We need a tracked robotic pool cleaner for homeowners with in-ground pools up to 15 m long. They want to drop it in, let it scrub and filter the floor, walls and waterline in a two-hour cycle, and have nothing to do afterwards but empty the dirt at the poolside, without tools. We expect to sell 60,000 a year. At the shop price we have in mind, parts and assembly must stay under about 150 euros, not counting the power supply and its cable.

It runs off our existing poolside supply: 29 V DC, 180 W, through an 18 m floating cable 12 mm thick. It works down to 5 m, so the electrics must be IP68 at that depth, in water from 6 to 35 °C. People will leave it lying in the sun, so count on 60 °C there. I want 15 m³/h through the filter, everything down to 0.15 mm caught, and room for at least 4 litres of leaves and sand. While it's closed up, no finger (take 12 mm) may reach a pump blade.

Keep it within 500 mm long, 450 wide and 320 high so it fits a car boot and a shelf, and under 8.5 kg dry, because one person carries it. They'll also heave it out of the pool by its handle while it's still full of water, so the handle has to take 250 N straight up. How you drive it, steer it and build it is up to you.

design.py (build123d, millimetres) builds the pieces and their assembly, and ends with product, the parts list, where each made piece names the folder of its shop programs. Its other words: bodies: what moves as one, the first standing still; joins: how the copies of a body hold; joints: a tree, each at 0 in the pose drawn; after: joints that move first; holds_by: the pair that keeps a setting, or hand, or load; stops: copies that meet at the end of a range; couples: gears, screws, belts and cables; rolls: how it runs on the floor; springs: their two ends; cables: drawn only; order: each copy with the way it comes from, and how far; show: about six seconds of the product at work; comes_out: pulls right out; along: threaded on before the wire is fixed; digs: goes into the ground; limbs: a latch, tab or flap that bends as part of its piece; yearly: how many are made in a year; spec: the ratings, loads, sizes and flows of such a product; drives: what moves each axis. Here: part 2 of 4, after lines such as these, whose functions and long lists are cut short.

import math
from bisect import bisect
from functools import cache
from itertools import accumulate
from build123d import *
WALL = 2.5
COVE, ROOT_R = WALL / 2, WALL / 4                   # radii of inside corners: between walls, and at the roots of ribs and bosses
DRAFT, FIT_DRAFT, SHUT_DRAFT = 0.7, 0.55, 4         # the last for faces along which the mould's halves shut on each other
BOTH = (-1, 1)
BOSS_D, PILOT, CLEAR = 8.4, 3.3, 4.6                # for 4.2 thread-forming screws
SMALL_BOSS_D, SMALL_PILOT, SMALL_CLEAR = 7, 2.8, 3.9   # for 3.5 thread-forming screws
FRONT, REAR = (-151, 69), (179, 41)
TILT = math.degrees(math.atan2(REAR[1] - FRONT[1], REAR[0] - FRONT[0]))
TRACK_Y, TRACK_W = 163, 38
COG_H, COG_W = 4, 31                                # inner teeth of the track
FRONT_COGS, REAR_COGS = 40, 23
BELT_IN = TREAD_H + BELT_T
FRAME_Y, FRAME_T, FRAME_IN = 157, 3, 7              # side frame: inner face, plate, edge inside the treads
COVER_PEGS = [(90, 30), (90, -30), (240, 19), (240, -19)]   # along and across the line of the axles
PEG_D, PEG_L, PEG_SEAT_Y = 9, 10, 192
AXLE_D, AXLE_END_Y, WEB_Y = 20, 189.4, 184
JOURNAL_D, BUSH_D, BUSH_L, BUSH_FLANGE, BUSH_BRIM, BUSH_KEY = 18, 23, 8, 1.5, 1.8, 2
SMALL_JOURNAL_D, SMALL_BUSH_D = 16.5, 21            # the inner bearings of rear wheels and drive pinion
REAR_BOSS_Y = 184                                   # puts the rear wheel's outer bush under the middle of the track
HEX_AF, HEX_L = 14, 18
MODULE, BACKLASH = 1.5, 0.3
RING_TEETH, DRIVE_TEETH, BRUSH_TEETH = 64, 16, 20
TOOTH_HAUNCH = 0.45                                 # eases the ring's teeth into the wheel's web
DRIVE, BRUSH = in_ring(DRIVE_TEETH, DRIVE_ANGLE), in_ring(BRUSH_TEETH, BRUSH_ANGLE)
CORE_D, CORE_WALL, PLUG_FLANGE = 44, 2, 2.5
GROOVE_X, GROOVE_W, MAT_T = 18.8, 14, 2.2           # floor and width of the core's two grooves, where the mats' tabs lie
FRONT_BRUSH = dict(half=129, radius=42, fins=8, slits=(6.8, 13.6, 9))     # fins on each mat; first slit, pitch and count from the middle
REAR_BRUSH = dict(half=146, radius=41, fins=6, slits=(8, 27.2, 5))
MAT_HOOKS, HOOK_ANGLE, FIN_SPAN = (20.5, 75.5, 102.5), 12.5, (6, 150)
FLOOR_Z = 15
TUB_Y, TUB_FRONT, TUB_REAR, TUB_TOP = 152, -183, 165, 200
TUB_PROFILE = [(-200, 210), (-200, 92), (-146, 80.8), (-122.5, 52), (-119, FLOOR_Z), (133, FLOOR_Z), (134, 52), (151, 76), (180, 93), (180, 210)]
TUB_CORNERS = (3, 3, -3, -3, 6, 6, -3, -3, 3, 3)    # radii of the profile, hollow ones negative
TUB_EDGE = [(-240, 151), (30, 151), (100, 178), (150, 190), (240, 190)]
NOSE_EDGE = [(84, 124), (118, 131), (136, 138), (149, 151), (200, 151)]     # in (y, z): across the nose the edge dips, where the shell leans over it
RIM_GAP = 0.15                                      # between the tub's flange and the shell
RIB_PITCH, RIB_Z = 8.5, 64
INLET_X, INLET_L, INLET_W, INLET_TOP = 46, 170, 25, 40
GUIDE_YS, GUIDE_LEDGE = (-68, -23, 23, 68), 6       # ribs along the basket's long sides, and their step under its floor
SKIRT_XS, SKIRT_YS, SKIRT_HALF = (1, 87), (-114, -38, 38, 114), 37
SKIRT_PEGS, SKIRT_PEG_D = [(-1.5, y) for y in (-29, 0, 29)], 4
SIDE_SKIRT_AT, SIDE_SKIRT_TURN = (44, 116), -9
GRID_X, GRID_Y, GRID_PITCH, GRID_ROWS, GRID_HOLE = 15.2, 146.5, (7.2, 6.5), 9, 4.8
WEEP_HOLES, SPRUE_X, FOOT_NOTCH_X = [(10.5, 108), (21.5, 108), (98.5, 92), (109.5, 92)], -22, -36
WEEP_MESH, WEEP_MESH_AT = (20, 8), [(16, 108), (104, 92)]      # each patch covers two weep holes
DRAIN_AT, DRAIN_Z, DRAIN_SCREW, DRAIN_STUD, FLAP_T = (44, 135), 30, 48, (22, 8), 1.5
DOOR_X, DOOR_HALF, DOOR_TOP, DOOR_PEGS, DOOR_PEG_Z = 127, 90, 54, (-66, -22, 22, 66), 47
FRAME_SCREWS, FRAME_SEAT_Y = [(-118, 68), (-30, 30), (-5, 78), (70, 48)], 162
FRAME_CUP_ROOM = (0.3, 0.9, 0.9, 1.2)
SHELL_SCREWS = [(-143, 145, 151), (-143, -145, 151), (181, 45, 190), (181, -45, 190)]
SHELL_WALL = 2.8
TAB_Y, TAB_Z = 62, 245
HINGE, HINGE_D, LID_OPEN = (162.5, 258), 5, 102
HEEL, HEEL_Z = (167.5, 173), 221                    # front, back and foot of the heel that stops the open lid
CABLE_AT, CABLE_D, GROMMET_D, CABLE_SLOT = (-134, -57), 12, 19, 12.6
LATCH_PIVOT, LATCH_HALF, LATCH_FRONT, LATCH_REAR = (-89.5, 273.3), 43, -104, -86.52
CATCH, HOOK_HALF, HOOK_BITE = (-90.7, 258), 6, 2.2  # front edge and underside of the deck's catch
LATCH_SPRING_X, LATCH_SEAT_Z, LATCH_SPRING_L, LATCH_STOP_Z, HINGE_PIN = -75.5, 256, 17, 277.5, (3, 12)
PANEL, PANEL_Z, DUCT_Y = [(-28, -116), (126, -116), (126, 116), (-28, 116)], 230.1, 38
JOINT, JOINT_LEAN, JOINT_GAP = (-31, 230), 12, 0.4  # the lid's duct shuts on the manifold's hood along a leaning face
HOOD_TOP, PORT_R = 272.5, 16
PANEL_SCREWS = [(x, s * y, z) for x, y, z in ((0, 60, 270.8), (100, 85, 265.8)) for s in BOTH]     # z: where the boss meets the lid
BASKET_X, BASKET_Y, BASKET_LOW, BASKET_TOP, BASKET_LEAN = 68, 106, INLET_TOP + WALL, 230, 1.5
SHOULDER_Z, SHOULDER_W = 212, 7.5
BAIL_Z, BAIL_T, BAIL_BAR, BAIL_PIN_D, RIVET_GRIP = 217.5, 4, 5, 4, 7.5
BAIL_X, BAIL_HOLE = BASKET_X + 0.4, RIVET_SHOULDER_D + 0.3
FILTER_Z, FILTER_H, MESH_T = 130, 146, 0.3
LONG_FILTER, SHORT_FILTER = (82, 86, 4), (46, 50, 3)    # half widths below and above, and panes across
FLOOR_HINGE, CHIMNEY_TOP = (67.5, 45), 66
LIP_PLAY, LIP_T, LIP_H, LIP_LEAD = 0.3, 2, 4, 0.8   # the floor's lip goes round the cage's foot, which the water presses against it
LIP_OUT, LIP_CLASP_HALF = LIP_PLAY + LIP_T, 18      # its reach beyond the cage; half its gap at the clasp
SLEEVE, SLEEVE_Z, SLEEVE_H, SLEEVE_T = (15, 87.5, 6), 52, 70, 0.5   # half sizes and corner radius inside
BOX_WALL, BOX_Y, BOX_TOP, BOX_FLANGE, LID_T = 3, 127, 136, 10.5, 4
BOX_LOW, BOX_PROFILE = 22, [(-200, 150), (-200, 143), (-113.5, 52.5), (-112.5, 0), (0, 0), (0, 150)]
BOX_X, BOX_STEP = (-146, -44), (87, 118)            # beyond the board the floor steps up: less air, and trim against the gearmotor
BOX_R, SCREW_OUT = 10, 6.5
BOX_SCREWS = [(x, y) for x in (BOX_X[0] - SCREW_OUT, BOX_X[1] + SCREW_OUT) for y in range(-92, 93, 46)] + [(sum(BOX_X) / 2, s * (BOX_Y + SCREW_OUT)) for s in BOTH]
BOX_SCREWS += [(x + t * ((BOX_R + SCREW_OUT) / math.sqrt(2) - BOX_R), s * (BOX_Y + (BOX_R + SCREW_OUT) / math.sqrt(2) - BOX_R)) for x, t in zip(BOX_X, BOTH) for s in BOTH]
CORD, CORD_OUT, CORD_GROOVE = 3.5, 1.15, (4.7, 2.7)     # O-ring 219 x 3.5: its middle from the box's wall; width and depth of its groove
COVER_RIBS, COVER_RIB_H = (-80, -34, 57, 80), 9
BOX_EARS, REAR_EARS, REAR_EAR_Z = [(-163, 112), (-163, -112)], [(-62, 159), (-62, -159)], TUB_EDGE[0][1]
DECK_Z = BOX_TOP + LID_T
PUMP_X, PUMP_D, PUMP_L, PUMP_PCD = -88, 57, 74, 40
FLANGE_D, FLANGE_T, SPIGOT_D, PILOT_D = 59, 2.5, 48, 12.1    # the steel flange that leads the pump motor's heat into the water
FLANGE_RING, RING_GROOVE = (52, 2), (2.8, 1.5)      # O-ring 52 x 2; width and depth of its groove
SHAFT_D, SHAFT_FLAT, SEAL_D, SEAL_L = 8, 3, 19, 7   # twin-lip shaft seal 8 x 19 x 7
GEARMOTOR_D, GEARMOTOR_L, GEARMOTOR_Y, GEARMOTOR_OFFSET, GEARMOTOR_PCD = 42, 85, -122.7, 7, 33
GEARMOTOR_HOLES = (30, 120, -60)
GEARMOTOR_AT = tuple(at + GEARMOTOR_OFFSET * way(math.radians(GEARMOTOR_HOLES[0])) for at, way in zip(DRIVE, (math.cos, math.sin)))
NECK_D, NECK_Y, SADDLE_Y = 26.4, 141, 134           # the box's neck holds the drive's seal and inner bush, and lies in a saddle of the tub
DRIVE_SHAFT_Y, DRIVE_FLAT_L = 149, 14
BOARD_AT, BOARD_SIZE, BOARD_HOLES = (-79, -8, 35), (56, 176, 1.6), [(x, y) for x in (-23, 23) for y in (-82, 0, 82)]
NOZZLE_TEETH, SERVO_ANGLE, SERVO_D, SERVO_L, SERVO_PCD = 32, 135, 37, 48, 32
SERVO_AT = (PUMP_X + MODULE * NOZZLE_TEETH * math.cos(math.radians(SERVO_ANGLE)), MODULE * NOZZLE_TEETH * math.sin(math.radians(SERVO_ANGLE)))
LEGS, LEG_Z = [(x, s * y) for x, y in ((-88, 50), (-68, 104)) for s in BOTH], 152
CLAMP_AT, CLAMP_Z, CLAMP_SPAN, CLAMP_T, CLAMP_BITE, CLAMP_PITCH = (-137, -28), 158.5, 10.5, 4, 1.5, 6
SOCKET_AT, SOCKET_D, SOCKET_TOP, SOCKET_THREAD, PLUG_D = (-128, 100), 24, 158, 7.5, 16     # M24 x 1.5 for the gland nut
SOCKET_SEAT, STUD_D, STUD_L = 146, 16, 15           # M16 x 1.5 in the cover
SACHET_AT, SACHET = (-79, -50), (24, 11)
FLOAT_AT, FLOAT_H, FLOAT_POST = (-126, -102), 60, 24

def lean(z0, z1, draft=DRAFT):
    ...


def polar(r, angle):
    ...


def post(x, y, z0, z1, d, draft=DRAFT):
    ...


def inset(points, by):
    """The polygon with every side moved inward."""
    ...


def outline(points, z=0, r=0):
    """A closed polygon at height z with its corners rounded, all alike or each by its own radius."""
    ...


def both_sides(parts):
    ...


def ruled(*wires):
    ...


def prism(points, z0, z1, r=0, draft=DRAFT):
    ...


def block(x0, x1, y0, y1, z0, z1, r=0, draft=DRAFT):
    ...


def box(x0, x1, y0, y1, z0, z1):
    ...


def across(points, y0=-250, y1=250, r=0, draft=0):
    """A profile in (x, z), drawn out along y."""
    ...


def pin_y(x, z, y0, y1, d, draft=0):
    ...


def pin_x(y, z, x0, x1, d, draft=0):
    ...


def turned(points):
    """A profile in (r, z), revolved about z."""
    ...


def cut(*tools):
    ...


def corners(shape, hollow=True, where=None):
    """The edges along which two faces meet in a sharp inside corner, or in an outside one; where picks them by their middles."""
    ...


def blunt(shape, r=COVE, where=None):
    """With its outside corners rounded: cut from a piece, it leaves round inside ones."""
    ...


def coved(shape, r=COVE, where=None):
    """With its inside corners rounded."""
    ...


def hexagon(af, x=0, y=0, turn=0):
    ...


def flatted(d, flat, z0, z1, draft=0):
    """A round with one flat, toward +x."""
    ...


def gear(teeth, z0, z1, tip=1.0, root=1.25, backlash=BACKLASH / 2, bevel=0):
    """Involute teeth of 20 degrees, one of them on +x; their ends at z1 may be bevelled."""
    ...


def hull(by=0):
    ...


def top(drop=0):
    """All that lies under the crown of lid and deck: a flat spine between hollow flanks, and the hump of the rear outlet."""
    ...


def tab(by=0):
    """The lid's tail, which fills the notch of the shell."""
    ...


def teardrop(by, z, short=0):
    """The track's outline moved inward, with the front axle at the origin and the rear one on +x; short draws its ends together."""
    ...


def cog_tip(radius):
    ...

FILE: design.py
def cogged(radius, cogs, z0, z1, turn):
    """A rim whose grooves take the track's teeth; one groove lies at turn."""
    tip, root, points = cog_tip(radius), radius - BELT_IN - COG_H - 0.5, []
    for k in range(cogs):
        middle = turn + 360 * (k + 0.5) / cogs
        points += [polar(r, middle + math.degrees(w / r)) for r, w in ((root, -1.9), (tip, -1.35), (tip, 1.35), (root, 1.9))]
    return prism(points, z0, z1, 0, FIT_DRAFT)


def web_roots(wheel):
    """Where rim, ring and hub stand on a wheel's web."""
    return [edge for edge in corners(wheel) if edge.is_closed]


def make_front_wheel():
    inner, web, flange = FRAME_Y + FRAME_T + 1.6 - TRACK_Y, WEB_Y - TRACK_Y, COG_W + 0.8
    rim = FRONT[1] - BELT_IN - COG_H - 3.1
    with BuildPart() as wheel:
        add([cogged(FRONT[1], FRONT_COGS, flange, inner, 180), post(0, 0, flange, flange + WALL, 2 * cog_tip(FRONT[1]))])
        cut(post(0, 0, inner, web, 2 * rim + 0.4), post(0, 0, flange + WALL, web + 3, 2 * rim + 0.4))
        add(post(0, 0, web, 0, MODULE * RING_TEETH + 8.8) - gear(RING_TEETH, 0, web, 1.35, 0.7, -BACKLASH / 2, TOOTH_HAUNCH))
        add([post(0, 0, web, inner - 1, AXLE_D + 6), post(0, 0, web + 3, AXLE_END_Y - 0.4 - TRACK_Y, AXLE_D + 6)])
        fillet(web_roots(wheel.part), ROOT_R)
        cut(post(0, 0, inner - 1, flange, AXLE_D + 0.3, FIT_DRAFT))
        with BuildSketch(Plane.XY.offset(web)):
            with PolarLocations(22.5, 6):
                Circle(6.5)
        extrude(amount=3, mode=Mode.SUBTRACT)
    return wheel.part


def make_wheel_retainer():
    with BuildPart() as retainer:
        add([turned([(CLEAR / 2, 0), (15, 0), (15, 1.5), (14, WALL), (CLEAR / 2, WALL)])])
    return retainer.part


def stub_axle(z0, z1, d):
    """A solid journal from z0 in to z1, and the hexagon that turns the roller."""
    return [post(0, 0, z0, z1, d, FIT_DRAFT), prism(hexagon(HEX_AF - 0.1), z1, z1 - HEX_L)]


def stub_bore(z0, z1):
    """Cores out a stub axle from z0, down to the seat of its screw."""
    return [post(0, 0, z0, z1 + WALL, 13.2), post(0, 0, z1 + WALL, z1 - HEX_L + WALL, 9.6), post(0, 0, z1, z1 - HEX_L, CLEAR, 0)]


def make_rear_wheel():
    inner, flange, end = FRAME_Y + FRAME_T + 1.6 - TRACK_Y, COG_W + 0.8, REAR_BRUSH["half"] + PLUG_FLANGE - TRACK_Y
    rim, web, shoulder = REAR[1] - BELT_IN - COG_H - 3.1, 24, REAR_BOSS_Y + BUSH_FLANGE + 0.6 - TRACK_Y
    with BuildPart() as wheel:
        add([cogged(REAR[1], REAR_COGS, flange, inner, 0), post(0, 0, flange, flange + WALL, 2 * cog_tip(REAR[1]))])
        cut(post(0, 0, inner, web, 2 * rim + 0.4), post(0, 0, flange + WALL, web + 3, 2 * rim + 0.4))
        fillet(web_roots(wheel.part), ROOT_R)
        add([post(0, 0, web, shoulder, JOURNAL_D + 5), post(0, 0, shoulder, inner, JOURNAL_D - 0.15, FIT_DRAFT), *stub_axle(inner, end, SMALL_JOURNAL_D - 0.1)])
        cut(*stub_bore(flange, end))
        with BuildSketch(Plane.XY.offset(web)):
            with PolarLocations(19, 6):
                Circle(4.5)
        extrude(amount=3, mode=Mode.SUBTRACT)
    return wheel.part


def make_brush_pinion():
    end = FRONT_BRUSH["half"] + PLUG_FLANGE - TRACK_Y
    with BuildPart() as pinion:
        add([gear(BRUSH_TEETH, -1, 15), *stub_axle(-1, end, JOURNAL_D - 0.25)])
        cut(post(0, 0, 15, 2, 21), *stub_bore(15, end))
    return pinion.part


def make_drive_pinion():
    """Runs in a bush of the side frame and one of the motor box, so the motor's shaft carries torque only."""
    end, face, socket = DRIVE_SHAFT_Y - DRIVE_FLAT_L - TRACK_Y, WEB_Y - TRACK_Y - 0.8, DRIVE_FLAT_L + 1
    shoulder = NECK_Y + BUSH_FLANGE + 0.7 - TRACK_Y     # keeps the inner bush in the box's neck
    with BuildPart() as pinion:
        add([gear(DRIVE_TEETH, -1, face), post(0, 0, -1, shoulder, JOURNAL_D - 0.25, FIT_DRAFT), post(0, 0, shoulder, end, SMALL_JOURNAL_D - 0.15, FIT_DRAFT)])
        cut(post(0, 0, face, end + socket + WALL, 13.4), flatted(SHAFT_D + 0.44, SHAFT_FLAT + 0.22, end, end + socket, FIT_DRAFT))
        cut(Pos(0, 0, end) * turned([(0, 0), (4.7, 0), (2.9, 1), (0, 1)]))
    return pinion.part


def flanged_bush(journal, seat):
    bore, skin = journal / 2, seat / 2 + 0.04
    with BuildPart() as bush:
        with BuildSketch(Plane.XZ):
            Polygon((bore + 0.5, -BUSH_FLANGE), (seat / 2 + BUSH_BRIM, -BUSH_FLANGE), (seat / 2 + BUSH_BRIM, 0), (skin, 0), (skin - lean(0, 6, FIT_DRAFT), BUSH_L - BUSH_FLANGE - 0.6), (skin - 0.6, BUSH_L - BUSH_FLANGE),
                    (bore + 0.5, BUSH_L - BUSH_FLANGE), (bore, BUSH_L - BUSH_FLANGE - 0.5), (bore, 0.5 - BUSH_FLANGE), align=None)
        revolve(axis=Axis.Z)
        # a key keeps it from turning in its seat, and the turning parts keep it in
        add(block(skin - 1, skin + 0.8, -BUSH_KEY / 2, BUSH_KEY / 2, 0, 5))
    return bush.part


def make_bush():
    return flanged_bush(JOURNAL_D, BUSH_D)


def make_small_bush():
    return flanged_bush(SMALL_JOURNAL_D, SMALL_BUSH_D)


def brush_core(half):
    """The two grooves key the mats outside and the end plugs inside."""
    with BuildPart() as core:
        with BuildSketch():
            Circle(CORE_D / 2)
            Circle(CORE_D / 2 - CORE_WALL, mode=Mode.SUBTRACT)
            with PolarLocations(GROOVE_X - CORE_WALL, 2):
                Rectangle(3, GROOVE_W + 2 * CORE_WALL, align=(Align.MIN, Align.CENTER))
            with PolarLocations(GROOVE_X, 2):
                Rectangle(5, GROOVE_W, align=(Align.MIN, Align.CENTER), mode=Mode.SUBTRACT)
        extrude(amount=half, both=True)
    return core.part


def make_front_core():
    return brush_core(FRONT_BRUSH["half"])


def make_rear_core():
    return brush_core(REAR_BRUSH["half"])


def make_end_plug():
    bore, floor = CORE_D - 2 * CORE_WALL, PLUG_FLANGE - HEX_L
    with BuildPart() as plug:
        add([post(0, 0, 0, PLUG_FLANGE, CORE_D + 4), post(0, 0, 0, -6, bore + 0.06, 0), post(0, 0, -6, -15, bore + 0.06, 2), post(0, 0, -15, -16, bore + 0.06 - 2 * lean(6, 15, 2), 30)])
        cut(post(0, 0, -16, 0, bore - 4.6))
        add([prism(hexagon(HEX_AF + 5), 0, floor - WALL), post(0, 0, floor - WALL, floor - 14, BOSS_D)])
        fillet(corners(plug.part, where=lambda p: math.hypot(p.X, p.Y) < bore / 2 - 1), ROOT_R)
        key = GROOVE_W / 2 + CORE_WALL + 0.1
        cut(*(block(s * 15, s * 22, -key, key, 0, -17, 0, -DRAFT) for s in BOTH))
        cut(prism(hexagon(HEX_AF + 0.1), PLUG_FLANGE, floor), post(0, 0, floor, floor - 14, PILOT + 0.1, FIT_DRAFT))
        # holes that flood and drain the core
        cut(*(post(*polar(14, 45 + 90 * k), 0, PLUG_FLANGE, 5, 0) for k in range(4)))
    return plug.part


def hook_places(half):
    return [Pos(0, 0, s * z) for z in (*MAT_HOOKS, half - 6) for s in BOTH]


def mat_slots(half):
    return [place * Rot(0, 0, 180 - HOOK_ANGLE) * box(CORE_D / 2 - 1, CORE_D / 2 + 5, -2.2, 2.2, -1.1, 1.1) for place in hook_places(half)]


def brush_mat(half, radius, fins, slits):
    """Tabs along one edge lie in the core's groove and hook through the slots of the other mat, so that it is changed in place."""
    base, (first, pitch, count), (start, end) = CORE_D / 2 + MAT_T, slits, FIN_SPAN
    fin = prism([(base - 1.5, -1.6), polar(radius, 5), polar(radius, 7), (base - 1.5, 0.7)], -half, half, 0, 0)
    fin = fin.cut(*(box(base + 5, radius + 1, -10, 10, z - 0.8, z + 0.8) for z in (s * (first + pitch * k) for k in range(count) for s in BOTH)))
    side = GROOVE_W / 2 - 0.1
    tab = prism([(GROOVE_X, -side), (GROOVE_X + 1.8, -side), (GROOVE_X + 1.8, 0.2), (base - 1, 0.2), (base - 2.4, side), (GROOVE_X, side)], -4, 4, 0, 0)
    hook = Rot(0, 0, -HOOK_ANGLE) * across([(base - 4, -1), (base, -1), (base, -1.8), (base + 1.5, -0.6), (base + 1.5, 0.6), (base, 1.8), (base, 1), (base - 4, 1)], -1.8, 1.8)
    with BuildPart() as mat:
        add(post(0, 0, -half, half, 2 * base, 0) & box(-base, base, 0.2, base, -half, half))
        add([Rot(0, 0, start + (end - start) * k / (fins - 1)) * fin for k in range(fins)])
        cut(post(0, 0, -half, half, CORE_D - 0.4, 0), *mat_slots(half))
        add([place * part for place in hook_places(half) for part in (tab, hook)])
    return mat.part


def make_front_mat():
    return brush_mat(**FRONT_BRUSH)


def make_rear_mat():
    return brush_mat(**REAR_BRUSH)


# Chassis

def tub_plan(z, by=0):
    """The tub's outline at height z: straight sides, a bowed nose and a round tail."""
    more = math.copysign(lean(FLOOR_Z, z, 0.6), z - FLOOR_Z) - by
    y, nose, tail = TUB_Y + more, TUB_FRONT - more, TUB_REAR + more
    half = [[(nose, 0), (nose + 4, 66), (nose + 15 + 0.03 * more, 133 + 0.2 * more)], [None, (-160 - 0.62 * more, 146.7 + 0.78 * more), (-145, y)], [None, (90, y)],
            [None, (140 + 0.68 * more, 132 + 0.73 * more), (162 + more, 82 + 0.07 * more)], [None, (tail - 0.8, 39), (tail, 0)]]
    edges, last = [], half[0][0]
    for points in half:
        points = [last, *points[1:]]
        for s in BOTH:
            spots = [Vector(x, s * v, z) for x, v in points]
            edges.append(Edge.make_three_point_arc(*spots) if len(spots) == 3 else Edge.make_line(*spots))
        last = points[-1]
    return Wire(edges)


def tub_side(by=0):
    return across(inset(TUB_PROFILE, by), r=[abs(r - by) for r in TUB_CORNERS])


@cache
def tub_body(by=0):
    """The tub's bulk, or with a wall's thickness its room."""
    door = block(DOOR_X - by + 0.3, 150, -DOOR_HALF - by, DOOR_HALF + by, 5, DOOR_TOP + by)
    return (ruled(tub_plan(5, by), tub_plan(TUB_TOP + 5 * bool(by), by)) & tub_side(by)) - door


def tub_ribs():
    """Upright ribs round the tail and across the nose."""
    ribs, low = [], tub_plan(RIB_Z)
    tail, nose = (low.param_at_point((x, 0, RIB_Z)) for x in (TUB_REAR + lean(FLOOR_Z, RIB_Z, 0.6), TUB_FRONT - lean(FLOOR_Z, RIB_Z, 0.6)))
    for start, count in ((tail, 31), (nose, 15)):
        for k in range(-count, count + 1):
            s = (start + k * RIB_PITCH / low.length) % 1
            at, way = low.position_at(s), low.tangent_at(s)
            out = Vector(way.Y, -way.X, 0) * math.copysign(1, way.Y * at.X - way.X * at.Y)
            rings = []
            for z, w in ((RIB_Z, 0.7), (TUB_TOP, 2)):
                centre = at + out * lean(RIB_Z, z, 0.6) + Vector(0, 0, z - RIB_Z)
                rings.append(Wire.make_polygon([centre + way * a + out * b for a, b in ((-w - 1, -0.8), (-w, 1.5), (w, 1.5), (w + 1, -0.8))]))
            ribs.append(ruled(*rings))
    return ribs


def skirt_places():
    rows = [Pos(x, y, FLOOR_Z) * Rot(0, 0, turn) for x, turn in zip(SKIRT_XS, (180, 0)) for y in SKIRT_YS]
    return rows + [Pos(SIDE_SKIRT_AT[0], s * SIDE_SKIRT_AT[1], FLOOR_Z) * Rot(0, 0, s * (SIDE_SKIRT_TURN + 90)) for s in BOTH]


def skirt_holes():
    return [tuple((place * Pos(*peg)).position)[:2] for place in skirt_places() for peg in SKIRT_PEGS]


def grid_holes():
    return [(GRID_X + i * GRID_PITCH[0], s * (GRID_Y - j * GRID_PITCH[1])) for s in BOTH for i in range(GRID_ROWS) for j in range(3 + (i > 4))]


def door_bars():
    return [Plane.YZ * block(y - 6, y + 6, 23, 40, DOOR_X + 3, DOOR_X - 3.5, 2) for y in range(-75, 76, 15)]


def frame_holes(side):
    pilots = [pin_y(x, z, side * FRAME_SEAT_Y, side * (TUB_Y - WALL - 0.5), PILOT + 0.15, FIT_DRAFT) for x, z in FRAME_SCREWS]
    return pilots + [pin_y(*DRIVE, 4 - TUB_Y, -FRAME_SEAT_Y, JOURNAL_D + 0.8)] * (side < 0)


def web(points, at=0, t=2.6):
    """An upright rib along x, thinning as it rises."""
    low = min(z for _, z in points)
    return ruled(*(Wire.make_polygon([(x, at + s * (t / 2 - lean(low, z, FIT_DRAFT)), z) for x, z in points]) for s in BOTH))


def floor_ribs():
    # ribs that lead the basket on to the inlet and carry the edge of its floor, and the cradle of the motor unit
    x, y = (half + LIP_OUT + 0.8 for half in cage_wall(BASKET_LOW))
    guide = lambda at, s: [(at - s * (GUIDE_LEDGE + 0.3), 16), (at - s * GUIDE_LEDGE, INLET_TOP), (at + s * 0.2, INLET_TOP), (at + s * 0.4, 52), (at + s * 6, 64), (at + s * 8, 64), (at + s * 9, 16)]
    ends = [Pos(INLET_X + dx, 0) * Rot(0, 0, 90) * web(guide(s * y, s)) for s in BOTH for dx in (-52, 50)]
    faces = [web(guide(INLET_X + s * x, s), dy) for s in BOTH for dy in GUIDE_YS]
    cradle = [(-121, 16.5), (-121, 30), (-113.9, 30), (-113.1, BOX_LOW - 0.3), (-45.6, BOX_LOW - 0.3), (-44.8, 48), (-42, 54), (-39, 54), (-36, 16.5)]
    return ends + faces + [web(cradle, dy) & tub_body(1.2) for dy in (-95, 70)]


def saddle():
    # carries the neck of the motor unit
    rib = web([(-141, 16), (DRIVE[0] - 16, DRIVE[1]), (DRIVE[0] + 16, DRIVE[1]), (-104, 16)], -SADDLE_Y, 3.2) & tub_body(1.2)
    return rib - pin_y(*DRIVE, 5 - SADDLE_Y, -5 - SADDLE_Y, NECK_D - 0.1)


def corner_posts(by=0):
    """Hollow posts for the shell's front screws, joined squarely to the side walls; with a wall's thickness their rooms."""
    x, y, top_z = SHELL_SCREWS[0]
    rings = []
    for z in (60, top_z - by):
        half = 7.7 - 0.9 * by - lean(60, z)
        back = y + half + 8 * (not by)
        rings.append(outline([(x - half, y - half), (x + half, y - half), (x + half, back), (x - half, back)], z, [half - 0.3, half - 0.3, 2.5, 2.5]))
    return both_sides([ruled(*rings)])


def drain_collar(side):
    # the wall round a drain grid, lower where it pinches the flap, and the bosses of the seat
    x, y = DRAIN_AT
    ring = block(x - 35.5, x + 35.5, y - 12.8, y + 15.2, FLOOR_Z + 1, DRAIN_Z) - block(x - 33.2, x + 33.2, y - 10.6, y + 17, DRAIN_Z + 1, FLOOR_Z)
    ring -= box(x - 33, x + 33, y - 14, y - 9, DRAIN_Z - FLAP_T + 0.25, DRAIN_Z + 1)
    bosses = [post(x + s * DRAIN_SCREW, y, FLOOR_Z + 1, DRAIN_Z, SMALL_BOSS_D) - post(x + s * DRAIN_SCREW, y, DRAIN_Z, FLOOR_Z + WALL, SMALL_PILOT + 0.1, FIT_DRAFT) for s in BOTH]
    return [part if side > 0 else part.mirror(Plane.XZ) for part in (ring, *bosses)]


def door_place():
    """On the wall of the rear recess, at the height of the pegs, with z into the wall."""
    return Pos(DOOR_X + 0.3 + lean(5, DOOR_PEG_Z), 0, DOOR_PEG_Z) * Rot(0, DRAFT, 0) * Plane.YZ.location * Rot(0, 180, 0)


def door_holes():
    return [pin_x(y, DOOR_PEG_Z, DOOR_X + 3, DOOR_X - 3, SKIRT_PEG_D) for y in DOOR_PEGS]


def over_edge(drop=0):
    """All that lies over the tub's edge."""
    side = TUB_EDGE + [(240, 230), (-240, 230)]
    nose = [(-y, z) for y, z in NOSE_EDGE[::-1]] + NOSE_EDGE + [(200, 220), (-200, 220)]
    return across(inset(side, -drop), r=3).fuse(Plane.YZ * prism(inset(nose, -drop), -230, -100, 3, 0))

def make_tub():
    floor = FLOOR_Z + WALL
    x0, x1, y = INLET_X - INLET_W / 2, INLET_X + INLET_W / 2, INLET_L / 2
    with BuildPart() as tub:
        # a flange reaches out to the shell, so that the pump draws through the basket
        add([tub_body(), over_edge(WALL) & box(-205, 205, -190, 190, 100, TUB_TOP - 2)])
        fillet(corners(tub.part, where=lambda p: p.Z < TUB_TOP - 5), COVE)
        cut(box(-210, 210, -195, 195, 100, TUB_TOP + 1) - hull(SHELL_WALL + RIM_GAP))
        cut(blunt(tub_body(WALL), where=lambda p: p.Z < 100), over_edge())
        add(block(x0 - WALL, x1 + WALL, -y - WALL, y + WALL, floor - 1, INLET_TOP, 3.5, 2))
        fillet(corners(tub.part), COVE)
        add([*drain_collar(1), *drain_collar(-1)])
        fillet(corners(tub.part, where=lambda p: p.Z < DRAIN_Z - 5), ROOT_R)
        # posts for the motor unit, the side frames and the shell
        posts = [post(u, v, 80, BOX_TOP - LID_T, 10.1) & tub_body(1.2) for u, v in BOX_EARS] + [post(u, v, REAR_EAR_Z - 1, REAR_EAR_Z - 11, BOSS_D) for u, v in REAR_EARS]
        posts += [column & tub_body(1.2) for column in corner_posts()]
        add([*floor_ribs(), saddle(), *posts, *(pin_y(u, z, s * (TUB_Y - 0.5), s * FRAME_SEAT_Y, BOSS_D + 0.1, DRAFT) for u, z in FRAME_SCREWS for s in BOTH)])
        fillet(corners(tub.part, where=lambda p: abs(p.X - DRAIN_AT[0]) > 36 or p.Z < DRAIN_Z - 5 or p.Z > INLET_TOP), ROOT_R)
        add((Compound(tub_ribs()) & tub_side(0.2)) - over_edge(WALL / 2))
        cut(block(x0, x1, -y, y, FLOOR_Z, INLET_TOP, 1.5, 2), *door_bars(), *door_holes(), *frame_holes(1), *frame_holes(-1), post(SPRUE_X, 0, FLOOR_Z, FLOOR_Z + 0.4, 9, 30),
            *(post(u, v, REAR_EAR_Z, REAR_EAR_Z - 11, PILOT + 0.1, FIT_DRAFT) for u, v in REAR_EARS),
            *corner_posts(WALL), *(post(u, v, z - 4, z, CLEAR, 0) for u, v, z in SHELL_SCREWS),
            *(hole for u, v in BOX_EARS for hole in (post(u, v, 80, 116, 5.6), post(u, v, BOX_TOP - LID_T, 118.5, PILOT + 0.1, FIT_DRAFT))))
        with BuildSketch(Plane.XY.offset(FLOOR_Z)):
            with Locations(grid_holes()):
                Rectangle(GRID_HOLE, GRID_HOLE)
            with Locations([(x, s * y) for x, y in WEEP_HOLES for s in BOTH]):
                Circle(1.5)
            with Locations(skirt_holes()):
                Circle(SKIRT_PEG_D / 2)
        extrude(amount=WALL + COVE, mode=Mode.SUBTRACT)
    return tub.part


def frame_place(points):
    """From along and across the line of the axles to (x, z)."""
    return [tuple(Vector(*p).rotate(Axis.Z, TILT) + Vector(*FRONT))[:2] for p in points]


def housing_hole():
    """Drains the brush's housing, and lets a driver through to the shell's front screw."""
    x, y, _ = SHELL_SCREWS[0]
    return Rot(-90, 0, 0) * block(x - 5, x + 5, -y - 5, -y + 5, 12, 60)


def bush_seat(x, y, z0, way, d, depth=BUSH_L - BUSH_FLANGE):
    """A bush's bore and keyway, from the face at z0."""
    return [post(x, y, z0, z0 + way * depth, d, FIT_DRAFT), block(x + d / 2 - 1, x + d / 2 + 1.1, y - BUSH_KEY / 2 - 0.15, y + BUSH_KEY / 2 + 0.15, z0, z0 + way * min(depth, 5.5))]


@cache
def side_frame():
    """Drawn in (x, z), with z outward from the middle plane."""
    outer, inner = FRAME_Y + FRAME_T, FRONT_BRUSH["half"] + 5
    rear = REAR_BRUSH["half"] + 4.5
    pegs = frame_place(COVER_PEGS)
    with BuildPart() as frame:
        add(Pos(*FRONT) * Rot(0, 0, TILT) * ruled(teardrop(FRAME_IN, FRAME_Y), teardrop(FRAME_IN + 0.05, outer)))
        roots = lambda *levels: fillet(corners(frame.part, where=lambda p: any(abs(p.Z - z) < 0.01 for z in levels)), ROOT_R)
        # housing of the front brush's bearings
        add([post(*BRUSH, FRAME_Y, inner, 50), block(-162, -121.5, 13.5, 34, FRAME_Y, inner + 3, 3)])
        # the corner that squares off the tub's tail, the foot that reaches in to its floor, and the ribbed ring that ties the rear bearings to it
        corner = [(100, 15), (135.5, 15), (135.5, 54.5), (146, 69.5), (146, 72), (100, 72), (100, 69.5), (142.8, 69.5), (132.9, 55.3), (132.9, 17.6), (100, 17.6)]
        add(prism(corner, FRAME_Y, 126, 0, FIT_DRAFT) - Rot(-90, 0, 0) * ruled(tub_plan(5, -2.2), tub_plan(80, -2.2)))
        add([post(*REAR, FRAME_Y, rear, 52) - post(*REAR, rear, FRAME_Y, 47.4), *(block(135, REAR[0] - 5, REAR[1] + v - 1.1, REAR[1] + v + 1.1, FRAME_Y, rear) for v in (-9, 9))])
        add([post(*REAR, FRAME_Y, rear, SMALL_BUSH_D + 5.4), block(-123, 101, FLOOR_Z, FLOOR_Z + 2.6, FRAME_Y, TUB_Y + 0.4, 0, FIT_DRAFT)])
        roots(FRAME_Y)
        # a lip keeps hair out of the brush's bearings
        add(post(*BRUSH, inner + 3, inner, 54.6) & prism([(-200, 0), (-160, 0), (-160, 30), (BRUSH[0], 30), (BRUSH[0], 80), (-200, 80)], inner, inner + 3, 0, 0))
        floor = lambda p: p.Z < FRAME_Y
        cut(blunt(post(*BRUSH, outer, inner + WALL, 45), where=floor), blunt(block(-159.5, -124, 16, 31.5, outer, inner + 3 + WALL, 1.6), where=floor), housing_hole())
        # the foot is notched like the tub's drain grid
        cut(*(box(x - GRID_HOLE / 2, x + GRID_HOLE / 2, 10, 20, TUB_Y, FRAME_Y) for x in (FOOT_NOTCH_X, *(GRID_X + i * GRID_PITCH[0] for i in range(GRID_ROWS)))))
        add([post(*BRUSH, inner + 1, outer, BUSH_D + 5.4), post(*REAR, outer, REAR_BOSS_Y, BUSH_D + 5.4, FIT_DRAFT),
             post(*FRONT, outer, AXLE_END_Y, AXLE_D, FIT_DRAFT), *(post(x, y, outer, PEG_SEAT_Y, PEG_D + 7) for x, y in pegs), *(post(x, y, outer, FRAME_SEAT_Y + WALL, BOSS_D + 5) for x, y in FRAME_SCREWS),
             *(Pos(*FRONT) * Rot(0, 0, TILT) * block(70, 292, v - 1.1, v + 1.1, outer, outer + 16) for v in (-8, 8))])
        roots(outer, inner + WALL)
        cut(*bush_seat(*BRUSH, inner, 1, BUSH_D), *bush_seat(*BRUSH, outer, -1, BUSH_D), post(*BRUSH, outer, inner, BUSH_D - 2),
            *bush_seat(*REAR, rear, 1, SMALL_BUSH_D), *bush_seat(*REAR, REAR_BOSS_Y, -1, BUSH_D, REAR_BOSS_Y - outer), post(*REAR, outer, rear, SMALL_BUSH_D - 2),
            post(*FRONT, AXLE_END_Y, outer, AXLE_D - 4.6) - post(*FRONT, outer, AXLE_END_Y, BOSS_D), post(*FRONT, AXLE_END_Y, outer + 1, PILOT + 0.1, FIT_DRAFT),
            *(hole for x, y in pegs for hole in (post(x, y, PEG_SEAT_Y, PEG_SEAT_Y - PEG_L, PEG_D, FIT_DRAFT), post(x, y, PEG_SEAT_Y - PEG_L, FRAME_Y, PEG_D + 2, -DRAFT))))
        # cups for the tub's bosses: the one beside the drive centres the frame, the others leave room for shrinkage
        for (x, y), room in zip(FRAME_SCREWS, FRAME_CUP_ROOM):
            cut(post(x, y, FRAME_Y, FRAME_SEAT_Y, BOSS_D + room), post(x, y, FRAME_Y, FRAME_Y + 0.6, BOSS_D + room + 1.1, 45), post(x, y, FRAME_SEAT_Y, FRAME_SEAT_Y + WALL, CLEAR + room - FRAME_CUP_ROOM[0], 0))
    return frame.part


def make_left_frame():
    with BuildPart() as frame:
        add(side_frame())
        cut(*bush_seat(*DRIVE, FRAME_Y + FRAME_T, -1, BUSH_D, FRAME_T))
    return frame.part


def make_right_frame():
    with BuildPart() as frame:
        add(mirror(side_frame(), Plane.XY, mode=Mode.PRIVATE))
    return frame.part


SKIRT = [(-4.5, 0), (3.5, 0), (8.5, -11), (7.3, -11), (2.5, -2), (-4.5, -2)]


def soft_peg():
    """A tenth larger than its hole in the tub, with a head behind the wall."""
    r = 0.55 * SKIRT_PEG_D
    return turned([(0, -1), (r, -1), (r, WALL), (r + 0.4, WALL + 0.05), (r + 0.4, WALL + 0.6), (1.2, WALL + 3), (0, WALL + 3)])


def make_skirt():
    with BuildPart() as strip:
        add(ruled(*(Wire.make_polygon([(x, s * (SKIRT_HALF + 0.02 * z), z) for x, z in SKIRT]) for s in BOTH)))
        cut(block(2, 10, -0.8, 0.8, -12, -2.5))
        with Locations(SKIRT_PEGS):
            add(soft_peg())
            # a pin in this hole pushes the peg home
            add(post(0, 0, -2, 0.5, 2), mode=Mode.SUBTRACT)
    return strip.part


def make_drain_seat():
    # frame that pinches the flap over a drain grid
    with BuildPart() as seat:
        with BuildSketch():
            with Locations((0, 0.75)):
                RectangleRounded(2 * DRAIN_SCREW + 10, 27.5, 8)
            with Locations((0, 1)):
                RectangleRounded(56, 13, 3, mode=Mode.SUBTRACT)
            with GridLocations(2 * DRAIN_SCREW, 0, 2, 1):
                Circle(SMALL_CLEAR / 2, mode=Mode.SUBTRACT)
        extrude(amount=WALL)
        add([post(x, -DRAIN_STUD[1], 0, -3, 3.06) for x in (-DRAIN_STUD[0], 0, DRAIN_STUD[0])])
    return seat.part


DRAIN_FLAP, DOOR_FLAP = (64, 24), (2 * DOOR_HALF - 6, 35)


def make_drain_flap():
    # shuts while the pump draws and opens to drain the tub
    with BuildPart() as flap:
        with BuildSketch():
            with Locations((0, -0.6)):
                RectangleRounded(*DRAIN_FLAP, 2)
            with Locations([(x, -DRAIN_STUD[1]) for x in (-DRAIN_STUD[0], 0, DRAIN_STUD[0])]):
                Circle(1.5, mode=Mode.SUBTRACT)
        extrude(amount=FLAP_T)
    return flap.part


def make_weep_mesh():
    # keeps grit from entering by the weep holes
    with BuildPart() as cloth:
        with BuildSketch():
            RectangleRounded(*WEEP_MESH, 2)
        extrude(amount=MESH_T)
    return cloth.part


def make_door_flap():
    with BuildPart() as flap:
        with BuildSketch():
            with Locations((0, 5.5 - DOOR_FLAP[1] / 2)):
                RectangleRounded(*DOOR_FLAP, 3)
        extrude(amount=-FLAP_T)
        with Locations([(y, 0) for y in DOOR_PEGS]):
            add(soft_peg())
    return flap.part


# Inner panel and latch

ARM_FOOT = [(126, PANEL_Z), (145, PANEL_Z), (161, HEEL_Z), (HEEL[1], HEEL_Z)]
RAMP = [(124, PANEL_Z), (174, 248.2)]


def joint(x0, x1, half=100):
    """A slab along the face on which the lid's duct meets the hood."""
    return Pos(JOINT[0], 0, JOINT[1]) * Rot(0, -JOINT_LEAN, 0) * box(x0, x1, -half, half, -20, 80)


def port(x0, x1):
    """The opening from the hood into the lid's duct."""
    y, low, high = DUCT_Y - 0.5, PANEL_Z + WALL, HOOD_TOP - WALL - 0.5
    return Plane.YZ * prism([(-y, low), (y, low), (y, high), (-y, high)], x0, x1, [1, 1, PORT_R, PORT_R], 0)


def basket_bead():
    """Enters the basket's rim, so that no dirt passes over it."""
    x, y = BASKET_X - WALL - 0.3, BASKET_Y - WALL - 0.3
    return Pos(INLET_X, 0) * (block(-x, x, -y, y, PANEL_Z, PANEL_Z - 3.5, 7.2, 15) - block(2.4 - x, x - 2.4, 2.4 - y, y - 2.4, PANEL_Z, PANEL_Z - 3.5, 4.8, -2))


def make_lid_panel():
    top_z, wide = PANEL_Z + WALL, DUCT_Y + 2.8
    under_pin = HINGE[1] - HINGE_D / 2 - 0.2
    arm = [(116, PANEL_Z + 1), *ARM_FOOT, (HEEL[1] - 0.2, PANEL_Z), (164.5, 247), (164.3, under_pin), (157, under_pin), (117, 240)]
    heels = [block(*HEEL, s * 57, s * (TAB_Y + 5.2), HEEL_Z, PANEL_Z) for s in BOTH]
    # the duct: walls, ramp and bulkhead reach the lid's skin all round
    walls = [web([(-45, PANEL_Z), *RAMP, (174, 290), (-45, 290)], s * (DUCT_Y + 1.4), 2.8) for s in BOTH]
    bulkhead = joint(0, JOINT_GAP + 2.4) & box(-50, 0, -DUCT_Y - 1, DUCT_Y + 1, PANEL_Z, 290)
    floor = across([(-45, PANEL_Z), *RAMP, *((x, z + WALL) for x, z in RAMP[::-1]), (-45, top_z)], -DUCT_Y - 1, DUCT_Y + 1)
    channel = coved(floor.fuse(bulkhead, *walls), where=lambda p: p.X > PANEL[0][0])
    duct = (channel & top(WALL + 0.2)).cut(joint(-50, JOINT_GAP), port(-50, -20), box(160, 180, -wide - 1, wide + 1, 240.5, 284) - tab(WALL + 0.2))
    with BuildPart() as panel:
        add(prism(PANEL, PANEL_Z, top_z + 6, 22))
        cut(prism(inset(PANEL, 2.2), top_z, top_z + 6, 20, -DRAFT), block(-32, 130, -DUCT_Y - 1, DUCT_Y + 1, top_z, top_z + 7, 0, -DRAFT))
        add(duct)
        in_tray = lambda p: PANEL[0][0] + 2 < p.X < PANEL[1][0] - 2 and top_z - 0.1 < p.Z < top_z + 6
        fillet(corners(panel.part, where=lambda p: in_tray(p) and abs(p.Y) > DUCT_Y + 2), COVE)
        add([basket_bead(), *(post(x, y, PANEL_Z + 1, PANEL_Z + 14, 13) for x, y, _ in PANEL_SCREWS)])
        fillet(corners(panel.part, where=lambda p: in_tray(p) or p.Z < PANEL_Z + 0.1), ROOT_R)
        add([*(web(arm, s * 56.8, 3.8) for s in BOTH), *heels])
        cut(*(block(-8, 100, s * (DUCT_Y + 0.6), s * (DUCT_Y + 2.2), PANEL_Z, PANEL_Z + 0.6) for s in BOTH))
        cut(*(hole for x, y, _ in PANEL_SCREWS for hole in (post(x, y, PANEL_Z, PANEL_Z + 14 - WALL, 8.4), post(x, y, PANEL_Z, PANEL_Z + 15, SMALL_CLEAR, 0))))
    return panel.part


def make_latch():
    """A finger under the key's lip swings the hook forward, and then lifts the lid by it."""
    (x, z), (catch_x, catch_z), tail, seat = LATCH_PIVOT, CATCH, LATCH_SPRING_X, LATCH_SEAT_Z + LATCH_SPRING_L
    key = [(LATCH_REAR, 280.4), (LATCH_FRONT + 1, 278.2), (LATCH_FRONT - 1.5, 276), (LATCH_FRONT - 4, 268), (LATCH_FRONT - 1.2, 268), (LATCH_FRONT + 1.4, 275.2), (LATCH_REAR, 277.4)]
    hook = [(x - 1.7, z), (catch_x - 3.2, catch_z + 3), (catch_x - 3.2, catch_z - 4.7), (catch_x - 0.5, catch_z - 4.7), (catch_x + HOOK_BITE, catch_z - 1.1), (catch_x + HOOK_BITE, catch_z - 0.3),
            (catch_x - 0.3, catch_z - 0.3), (catch_x - 0.3, catch_z + 3.5), (x + 1.2, z)]
    arm = [(x + 2, seat), (tail + 4.2, seat), (tail + 4.2, LATCH_STOP_Z), (tail + 1.8, LATCH_STOP_Z), (tail + 1.2, seat + 2.7), (x + 2, seat + 2.7)]
    peg = [(tail - 2.4, seat + 1), (tail - 2.4, seat - 1.5), (tail - 1.2, seat - 4), (tail + 1.2, seat - 4), (tail + 2.4, seat - 1.5), (tail + 2.4, seat + 1)]
    front, rear = (x - 2.6, z + 2.8), (x + 1.8, z + 3.4)    # middles of the round sides of the neck between barrel and key
    with BuildPart() as latch:
        add([across(points, 0, half, 0, FIT_DRAFT) for points, half in ((key, LATCH_HALF), (hook, HOOK_HALF), (arm, 5), (peg, 2))])
        add([pin_y(x, z, 0, 35.6, 7.2, FIT_DRAFT), box(front[0], rear[0], 0, 35.6, z, 278)])
        cut(*(pin_y(*side, 0, LATCH_HALF, 1.2, -FIT_DRAFT) for side in (front, rear)))
        fillet(corners(latch.part, where=lambda p: p.X < LATCH_FRONT + 2), COVE)
        cut(pin_y(x, z, 36, 39.8 - HINGE_PIN[1], HINGE_PIN[0] + 0.3, DRAFT), pin_y(x, z, 30, 0, 2.8, DRAFT))
        mirror(about=Plane.XZ)
    return latch.part


def make_latch_spring():
    with BuildPart() as spring:
        with BuildSketch():
            Circle(4.2)
            Circle(3.5, mode=Mode.SUBTRACT)
        extrude(amount=LATCH_SPRING_L)
    return spring.part


def make_grommet():
    """Its tongue fills the deck's slot."""
    bore, skin, side = CABLE_D / 2 + 0.1, GROMMET_D / 2 + 0.25, CABLE_SLOT / 2 + 0.1
    with BuildPart() as grommet:
        add([turned([(bore, -6), (skin - 1, -6), (skin + 0.2, -3), (skin, -WALL), (skin, 0), (13.5, 0), (13, 2), (9, 3.5), (bore, 3.5)]),
             prism([(-8, -side), (-14, -side), (-15.4, side), (-8, side)], 0, -WALL), prism([(-12, -side), (-14, -side), (-15.4, side), (-13.4, side)], 0, -7.5)])
    return grommet.part


# Basket, drawn about the middle of the inlet

def cage_wall(z):
    """Half length and half width of the cage's outside."""
    return [half - lean(z, BASKET_TOP, BASKET_LEAN) for half in (BASKET_X, BASKET_Y)]


def filter_outline(size, grow=0):
    low, high, _ = size
    return inset([(-low, -FILTER_H / 2), (low, -FILTER_H / 2), (high, FILTER_H / 2), (-high, FILTER_H / 2)], -grow)


def filter_place(k):
    """On the inner face of the cage's wall k: rear, right, front, left."""
    return Rot(0, 0, 90 * k) * Pos(cage_wall(FILTER_Z)[k % 2] - WALL, 0, FILTER_Z) * Rot(0, BASKET_LEAN, 0) * Plane.YZ.location


def basket_window(k):
    half = (BASKET_X, BASKET_Y)[k % 2]
    return Rot(0, 0, 90 * k) * Pos(0, 0, FILTER_Z) * (Plane.YZ * prism(filter_outline((LONG_FILTER, SHORT_FILTER)[k % 2], 0.25), half - 9, half + 5, 3, 0))


def clasp_slot():
    x = cage_wall(BASKET_LOW)[0]
    return box(-x - 2, -x + 5, -11, 11, BASKET_LOW + 6, BASKET_LOW + 10.5)


def make_basket():
    hinge_x, hinge_z = FLOOR_HINGE
    x, y = cage_wall(BASKET_LOW)
    with BuildPart() as cage:
        add([block(-BASKET_X, BASKET_X, -BASKET_Y, BASKET_Y, BASKET_TOP, BASKET_LOW, 10, BASKET_LEAN),
             block(-BASKET_X - SHOULDER_W, BASKET_X + SHOULDER_W, -BASKET_Y - SHOULDER_W, BASKET_Y + SHOULDER_W, SHOULDER_Z - WALL, SHOULDER_Z, 12)])
        add([across([(x - 3, BASKET_LOW), (x + 1.5, BASKET_LOW), (hinge_x, hinge_z - 3.8), (hinge_x, hinge_z + 3.8), (x - 3, hinge_z + 9)], s * (y - 8), s * (y - 4)).fuse(pin_y(*FLOOR_HINGE, s * (y - 8), s * (y - 4), 7.6)) for s in BOTH])
        cut(block(WALL - BASKET_X, BASKET_X - WALL, WALL - BASKET_Y, BASKET_Y - WALL, BASKET_TOP, BASKET_LOW, 10 - WALL, BASKET_LEAN))
        cut(*(basket_window(k) for k in range(4)))
        cut(pin_x(0, BAIL_Z, -80, 80, BAIL_PIN_D), pin_y(*FLOOR_HINGE, -110, 110, HINGE_PIN[0] - 0.05), clasp_slot())
    return cage.part


def bail_hole(side, end=80):
    """For the rivet's shoulder, with a lead-in at its outer mouth."""
    r, mouth = BAIL_HOLE / 2, BAIL_X + BAIL_T
    return Rot(0, 90 * side, 0) * turned([(0, BAIL_X - 1), (r, BAIL_X - 1), (r, mouth - 0.5), (r + 0.6, mouth + 0.1), (r + 0.6, end), (0, end)])


def make_bail():
    x, y, half = BAIL_X, BASKET_Y + 2, BAIL_Z - SHOULDER_Z
    with BuildPart() as bail:
        for tip in (-half, half):
            add(block(-x - BAIL_T, x + BAIL_T, -y - BAIL_BAR, 30, 0, tip, 12) - block(-x, x, -y, 40, 0, tip, 12 - BAIL_T, -DRAFT))
        add(box(-80, 80, -120, 0, -half, half).fuse(pin_x(0, 0, -80, 80, 2 * half - 0.5)), mode=Mode.INTERSECT)
        cut(*(bail_hole(s) for s in BOTH))
    return bail.part


def barb_window(z0, z1, draft=0):
    """Lets the mould reach under the clasp's barb."""
    x = cage_wall(BASKET_LOW)[0]
    return block(-x - 0.5 - 2 * lean(z0, z1, draft), -x + 1.8, -10.6, 10.6, z0, z1, 0, draft)


def make_basket_floor():
    hinge_x, hinge_z = FLOOR_HINGE
    (x, y), (long, wide, r) = cage_wall(BASKET_LOW), SLEEVE
    knuckle = [(x - 4, INLET_TOP), (hinge_x, INLET_TOP + 1.2), (hinge_x + 7.5, hinge_z - 0.5), (hinge_x + 7.4, hinge_z + 2.9), (hinge_x, hinge_z + 2.9), (x + 0.6, BASKET_LOW), (x - 4, BASKET_LOW)]
    clasp = [(-x + 4, INLET_TOP), (-x - 2.2, INLET_TOP), (-x - 2.4, BASKET_LOW + 13), (-x - 5, BASKET_LOW + 21), (-x - 3.5, BASKET_LOW + 21), (-x - 0.7, BASKET_LOW + 13), (-x - 0.5, BASKET_LOW), (-x + 4, BASKET_LOW)]
    barb = [(-x - 1.2, BASKET_LOW + 6.15), (-x + 1.2, BASKET_LOW + 6.15), (-x + 1.2, BASKET_LOW + 6.9), (-x - 1.2, BASKET_LOW + 10.2)]
    foot = lambda grow, z0, z1, draft=DRAFT: block(-x - grow, x + grow, -y - grow, y + grow, z0, z1, 5 + grow, draft)
    lip_z = BASKET_LOW + LIP_H
    with BuildPart() as floor:
        # the lip has a lead-in, and gaps for the clasp and the hinge's lugs
        add([foot(LIP_OUT, BASKET_LOW, z) for z in (INLET_TOP, lip_z)])
        cut(foot(LIP_PLAY, BASKET_LOW, lip_z, -BASKET_LEAN), foot(LIP_PLAY, lip_z - LIP_LEAD, lip_z, -45))
        for z in (INLET_TOP, lip_z):
            cut(block(-x - 5, -x + 1, -LIP_CLASP_HALF, LIP_CLASP_HALF, BASKET_LOW, z, 0, -DRAFT), *both_sides([block(x - 6, x + 5, y - 10.4, y + 5, BASKET_LOW, z, 0, -DRAFT)]))
        add([foot(0, BASKET_LOW, INLET_TOP), block(-long, long, -wide, wide, BASKET_LOW, CHIMNEY_TOP, r, FIT_DRAFT)])
        add([across(clasp, -15, 15), across(barb, -10, 10), *(across(knuckle, s * (y - 12.4), s * (y - 8.4)).fuse(pin_y(*FLOOR_HINGE, s * (y - 12.4), s * (y - 8.4), 7.6)) for s in BOTH)])
        cut(block(2.2 - long, long - 2.2, 2.2 - wide, wide - 2.2, INLET_TOP, CHIMNEY_TOP, r - 2.2, FIT_DRAFT), pin_y(*FLOOR_HINGE, -110, 110, HINGE_PIN[0] + 0.3),
            barb_window(INLET_TOP, BASKET_LOW))
    return floor.part


def make_sleeve():
    long, wide, r = SLEEVE
    with BuildPart() as sleeve:
        with BuildSketch():
            RectangleRounded(2 * (long + SLEEVE_T - 0.2), 2 * (wide + SLEEVE_T - 0.2), r + SLEEVE_T)
            RectangleRounded(2 * long - 0.4, 2 * wide - 0.4, r, mode=Mode.SUBTRACT)
        extrude(amount=SLEEVE_H)
    return sleeve.part


def mesh(size):
    with BuildPart() as cloth:
        add(prism(filter_outline(size, -1.5), -MESH_T, 0, 2, 0))
    return cloth.part


def filter_frame(size):
    low, high, panes = size
    edge, clips = FILTER_H / 2, [(x, s) for x in (-low / 2, low / 2) for s in BOTH]
    with BuildPart() as frame:
        add([prism(filter_outline(size, 4), 0, -2, 5), prism(filter_outline(size), 0, WALL, 3)])
        cut(prism(filter_outline(size, -4), -2, WALL, 1, 0), *(box(x - 8, x + 8, s * edge, s * (edge + 5), -2, 0) for x, s in clips))
        bars = [[(u + w, v) for u, v, w in ((low * f, 2 - edge, -1.2), (low * f, 2 - edge, 1.2), (high * f, edge - 2, 1.2), (high * f, edge - 2, -1.2))] for f in (2 * k / panes - 1 for k in range(1, panes))]
        add([prism(bar, 0, WALL) for bar in bars] + [block(-low, low, -1.2, 1.2, 0, WALL)])
        # a half-round pad at the head of each bar takes the thumb
        add([post(bar[2][0] - 1.2, edge - 4, 0, WALL - 0.4, 14) & box(-high, high, edge - 12, edge - 3, 0, WALL) for bar in bars])
        add([Plane.YZ * prism([(s * (edge - 2.5), WALL - 0.5), (s * (edge - 0.1), WALL - 0.5), (s * (edge - 0.1), WALL + 0.1), (s * (edge + 0.85), WALL + 0.1), (s * (edge + 0.85), WALL + 0.6), (s * (edge - 1), WALL + 2), (s * (edge - 2.5), WALL + 2)], x - 7, x + 7, 0, 0) for x, s in clips])
        add(prism([(-14, edge + 1), (14, edge + 1), (10, edge + 10), (-10, edge + 10)], 0, -2, 1))
        cut(mesh(size))
    return frame.part


def make_long_filter():
    return filter_frame(LONG_FILTER)


def make_short_filter():
    return filter_frame(SHORT_FILTER)


def make_long_mesh():
    return mesh(LONG_FILTER)


def make_short_mesh():
    return mesh(SHORT_FILTER)


# Motor unit, pump and steering nozzle

def box_plan(grow, z0, z1, draft=DRAFT):
    return block(BOX_X[0] - grow, BOX_X[1] + grow, -BOX_Y - grow, BOX_Y + grow, z0, z1, BOX_R + grow, draft)


def box_body(by=0):
    return (box_plan(-by, BOX_TOP, BOX_LOW + by, 1) & across(inset(BOX_PROFILE, by))) - block(-200, 0, BOX_STEP[0] - by, 200, BOX_STEP[1] + by, 0, 0, -1)


def board_holes():
    return [(BOARD_AT[0] + x, BOARD_AT[1] + y) for x, y in BOARD_HOLES]


def bolt_circle(centre, diameter, angles):
    return [(centre[0] + x, centre[1] + y) for x, y in (polar(diameter / 2, a) for a in angles)]


GEARMOTOR_SCREWS = bolt_circle(GEARMOTOR_AT, GEARMOTOR_PCD, GEARMOTOR_HOLES)
PUMP_HOLES = bolt_circle((PUMP_X, 0), PUMP_PCD, (45, 135, 225, 315))
SERVO_HOLES = bolt_circle(SERVO_AT, SERVO_PCD, (SERVO_ANGLE, SERVO_ANGLE + 120, SERVO_ANGLE + 240))


def ear_taper(x, y):
    """A rear ear narrows as it climbs."""
    base = (x - 9, x + 9, math.copysign(BOX_Y, y), y + math.copysign(6.3, y))
    return block(*base, BOX_TOP, REAR_EAR_Z + LID_T + 1, 0, SHUT_DRAFT).fuse(block(*base, BOX_TOP, BOX_TOP - LID_T - 1))


def ear_underside(y):
    flange = BOX_Y + BOX_FLANGE
    return [(math.copysign(v, y), z) for v, z in ((flange - 4, BOX_TOP - LID_T), (flange + 3, BOX_TOP - LID_T), (TUB_Y - 2.5, REAR_EAR_Z), (abs(y) + 10, REAR_EAR_Z))]


def rear_ear(x, y):
    """Climbs from the box's flange on to the tub's."""
    flange = BOX_Y + BOX_FLANGE
    back = [(abs(y) + 10, REAR_EAR_Z + LID_T), (TUB_Y - 5, REAR_EAR_Z + LID_T), (flange + 0.5, BOX_TOP), (flange - 4, BOX_TOP)]
    return Plane.YZ * prism(ear_underside(y) + [(math.copysign(v, y), z) for v, z in back], x - 10, x + 10, 0, 0) & ear_taper(x, y)


def gearmotor_holes():
    return [pin_y(*DRIVE, GEARMOTOR_Y + 1, -BOX_Y, PILOT_D), *(pin_y(x, z, GEARMOTOR_Y + 1, -BOX_Y, 3.4) for x, z in GEARMOTOR_SCREWS)]


def make_motor_box():
    under, floor, (a, b), (width, depth) = BOX_TOP - LID_T, BOX_LOW + BOX_WALL, SACHET, CORD_GROOVE
    groove = box_plan(CORD_OUT + width / 2, BOX_TOP, BOX_TOP - depth) - box_plan(CORD_OUT - width / 2, BOX_TOP, BOX_TOP - depth, -DRAFT)
    with BuildPart() as case:
        add([box_body(), box_plan(BOX_FLANGE, BOX_TOP, under), box_plan(CORD_OUT + width / 2 + 2, under, BOX_TOP - depth - BOX_WALL), pin_y(*DRIVE, 3 - BOX_Y, -NECK_Y, NECK_D, DRAFT)])
        fillet(corners(case.part, where=lambda p: p.Z < under - 1), BOX_WALL / 2)
        add([*(pin_y(x, z, 3 - BOX_Y, -BOX_Y, 8) for x, z in GEARMOTOR_SCREWS),
             *(block(x - 5.5, x + 12, y - 6, y + 6, BOX_TOP, under, 4) for x, y in BOX_EARS), *(rear_ear(x, y) for x, y in REAR_EARS), *(post(x, y, under, under - 7, SMALL_BOSS_D) for x, y in BOX_SCREWS)])
        cut(blunt(box_body(BOX_WALL), BOX_WALL / 2, lambda p: p.Z < under), blunt(groove, 0.4, lambda p: p.Z < BOX_TOP - 1))
        # the gearmotor is centred in a bore in line with its seal and bolted to lands that stand square to it
        add([block(x - half, x + half, GEARMOTOR_Y, -BOX_Y, 60, z + half + 1, 0, 0) & box_body(BOX_WALL / 2) for (x, z), half in ((DRIVE, 9), *((at, 4) for at in GEARMOTOR_SCREWS))])
        add([post(x, y, floor, BOARD_AT[2], 6) for x, y in board_holes()])
        add(Pos(*SACHET_AT) * block(-a - 2, a + 2, -b - 2, b + 2, floor, floor + 6))
        fillet(corners(case.part, where=lambda p: p.Z < floor + 1), ROOT_R)
        cut(Pos(*SACHET_AT) * block(0.03 - a, a - 0.03, 0.03 - b, b - 0.03, floor, floor + 6, 0, -DRAFT))
        cut(pin_y(*DRIVE, -BOX_Y, -BOX_Y - SEAL_L, SEAL_D), *gearmotor_holes(), *(Plane.XZ * hole for hole in bush_seat(*DRIVE, NECK_Y, -1, SMALL_BUSH_D, NECK_Y - BOX_Y - SEAL_L)),
            *(post(x, y, BOX_TOP, under - 7, SMALL_PILOT + 0.15, FIT_DRAFT) for x, y in BOX_SCREWS), *(post(x, y, under, REAR_EAR_Z + LID_T, CLEAR, 0) for x, y in BOX_EARS + REAR_EARS),
            *(post(x, y, BOARD_AT[2], floor, 2.4, FIT_DRAFT) for x, y in board_holes()))
    return case.part


def clamp_screws():
    return [(CLAMP_AT[0] + s * CLAMP_SPAN, CLAMP_AT[1]) for s in BOTH]

def make_box_cover():
    foot, (width, depth), ring_d = BOX_TOP - COVER_RIB_H, RING_GROOVE, sum(FLANGE_RING)
    x, y = CLAMP_AT
    with BuildPart() as cover:
        add(box_plan(BOX_FLANGE, BOX_TOP, DECK_Z))
        # a lip and cross ribs keep it flat under the water's pressure
        add([box_plan(-BOX_WALL - 0.25, BOX_TOP, foot, 2) - box_plan(-BOX_WALL - 2.2, BOX_TOP, foot, -DRAFT), *(block(BOX_X[0] + 4, BOX_X[1] - 4, v - 1.2, v + 1.2, BOX_TOP, foot) for v in COVER_RIBS)])
        add([post(*SERVO_AT, DECK_Z, DECK_Z + SEAL_L, SEAL_D + 6), post(*SOCKET_AT, DECK_Z, SOCKET_SEAT, SOCKET_D + 0.6),
             *(post(u, v, DECK_Z, LEG_Z, SMALL_BOSS_D + 0.4) for u, v in LEGS), post(*FLOAT_AT, DECK_Z, DECK_Z + FLOAT_POST, BOSS_D)])
        # the cable's anchorage: two posts, and three teeth between them
        add([*(post(u, v, DECK_Z, CLAMP_Z, BOSS_D + 0.2) for u, v in clamp_screws()),
             *(block(x - CLAMP_SPAN, x + CLAMP_SPAN, y + k * CLAMP_PITCH - 1, y + k * CLAMP_PITCH + 1, DECK_Z, CLAMP_Z - CABLE_D + CLAMP_BITE, 0, 2) for k in (-1, 0, 1))])
        cut(post(*SERVO_AT, DECK_Z, DECK_Z + SEAL_L, SEAL_D, 0), post(*SERVO_AT, BOX_TOP, DECK_Z, PILOT_D, 0), post(PUMP_X, 0, DECK_Z, BOX_TOP, SPIGOT_D + 0.1, FIT_DRAFT),
            post(PUMP_X, 0, DECK_Z, DECK_Z - depth, ring_d + width) - post(PUMP_X, 0, DECK_Z, DECK_Z - depth, ring_d - width, -DRAFT),
            post(*SOCKET_AT, SOCKET_SEAT, BOX_TOP - 4, STUD_D, 0), *(post(u, v, BOX_TOP, DECK_Z, d, 0) for holes, d in ((BOX_SCREWS, SMALL_CLEAR), (SERVO_HOLES, 3.4)) for u, v in holes),
            *(post(u, v, LEG_Z, DECK_Z, SMALL_PILOT + 0.15, FIT_DRAFT) for u, v in LEGS), post(*FLOAT_AT, DECK_Z + FLOAT_POST, DECK_Z, PILOT + 0.2, FIT_DRAFT),
            *(post(u, v, CLAMP_Z, DECK_Z + 2, PILOT + 0.15, FIT_DRAFT) for u, v in clamp_screws()))
    return cover.part


def make_pump_flange():
    """The motor's face lies on it with heat paste, and the pump's whole flow washes its other side."""
    brim, top_z, spigot, boss = LID_T + FLANGE_T, LID_T + SEAL_L, SPIGOT_D / 2 - 0.1, SEAL_D / 2 + 3
    with BuildPart() as flange:
        with BuildSketch(Plane.XZ):
            Polygon((PILOT_D / 2, 0), (spigot - 0.5, 0), (spigot, 0.5), (spigot, LID_T), (FLANGE_D / 2, LID_T), (FLANGE_D / 2, brim - 0.5), (FLANGE_D / 2 - 0.5, brim), (boss, brim),
                    (boss, top_z - 0.5), (boss - 0.5, top_z), (SEAL_D / 2 + 0.5, top_z), (SEAL_D / 2, top_z - 0.5), (SEAL_D / 2, LID_T), (PILOT_D / 2, LID_T), align=None)
        revolve(axis=Axis.Z)
        with BuildSketch():
            with Locations(PUMP_TAPS):
                Circle(4.5 / 2)
        extrude(amount=brim, mode=Mode.SUBTRACT)
    return flange.part
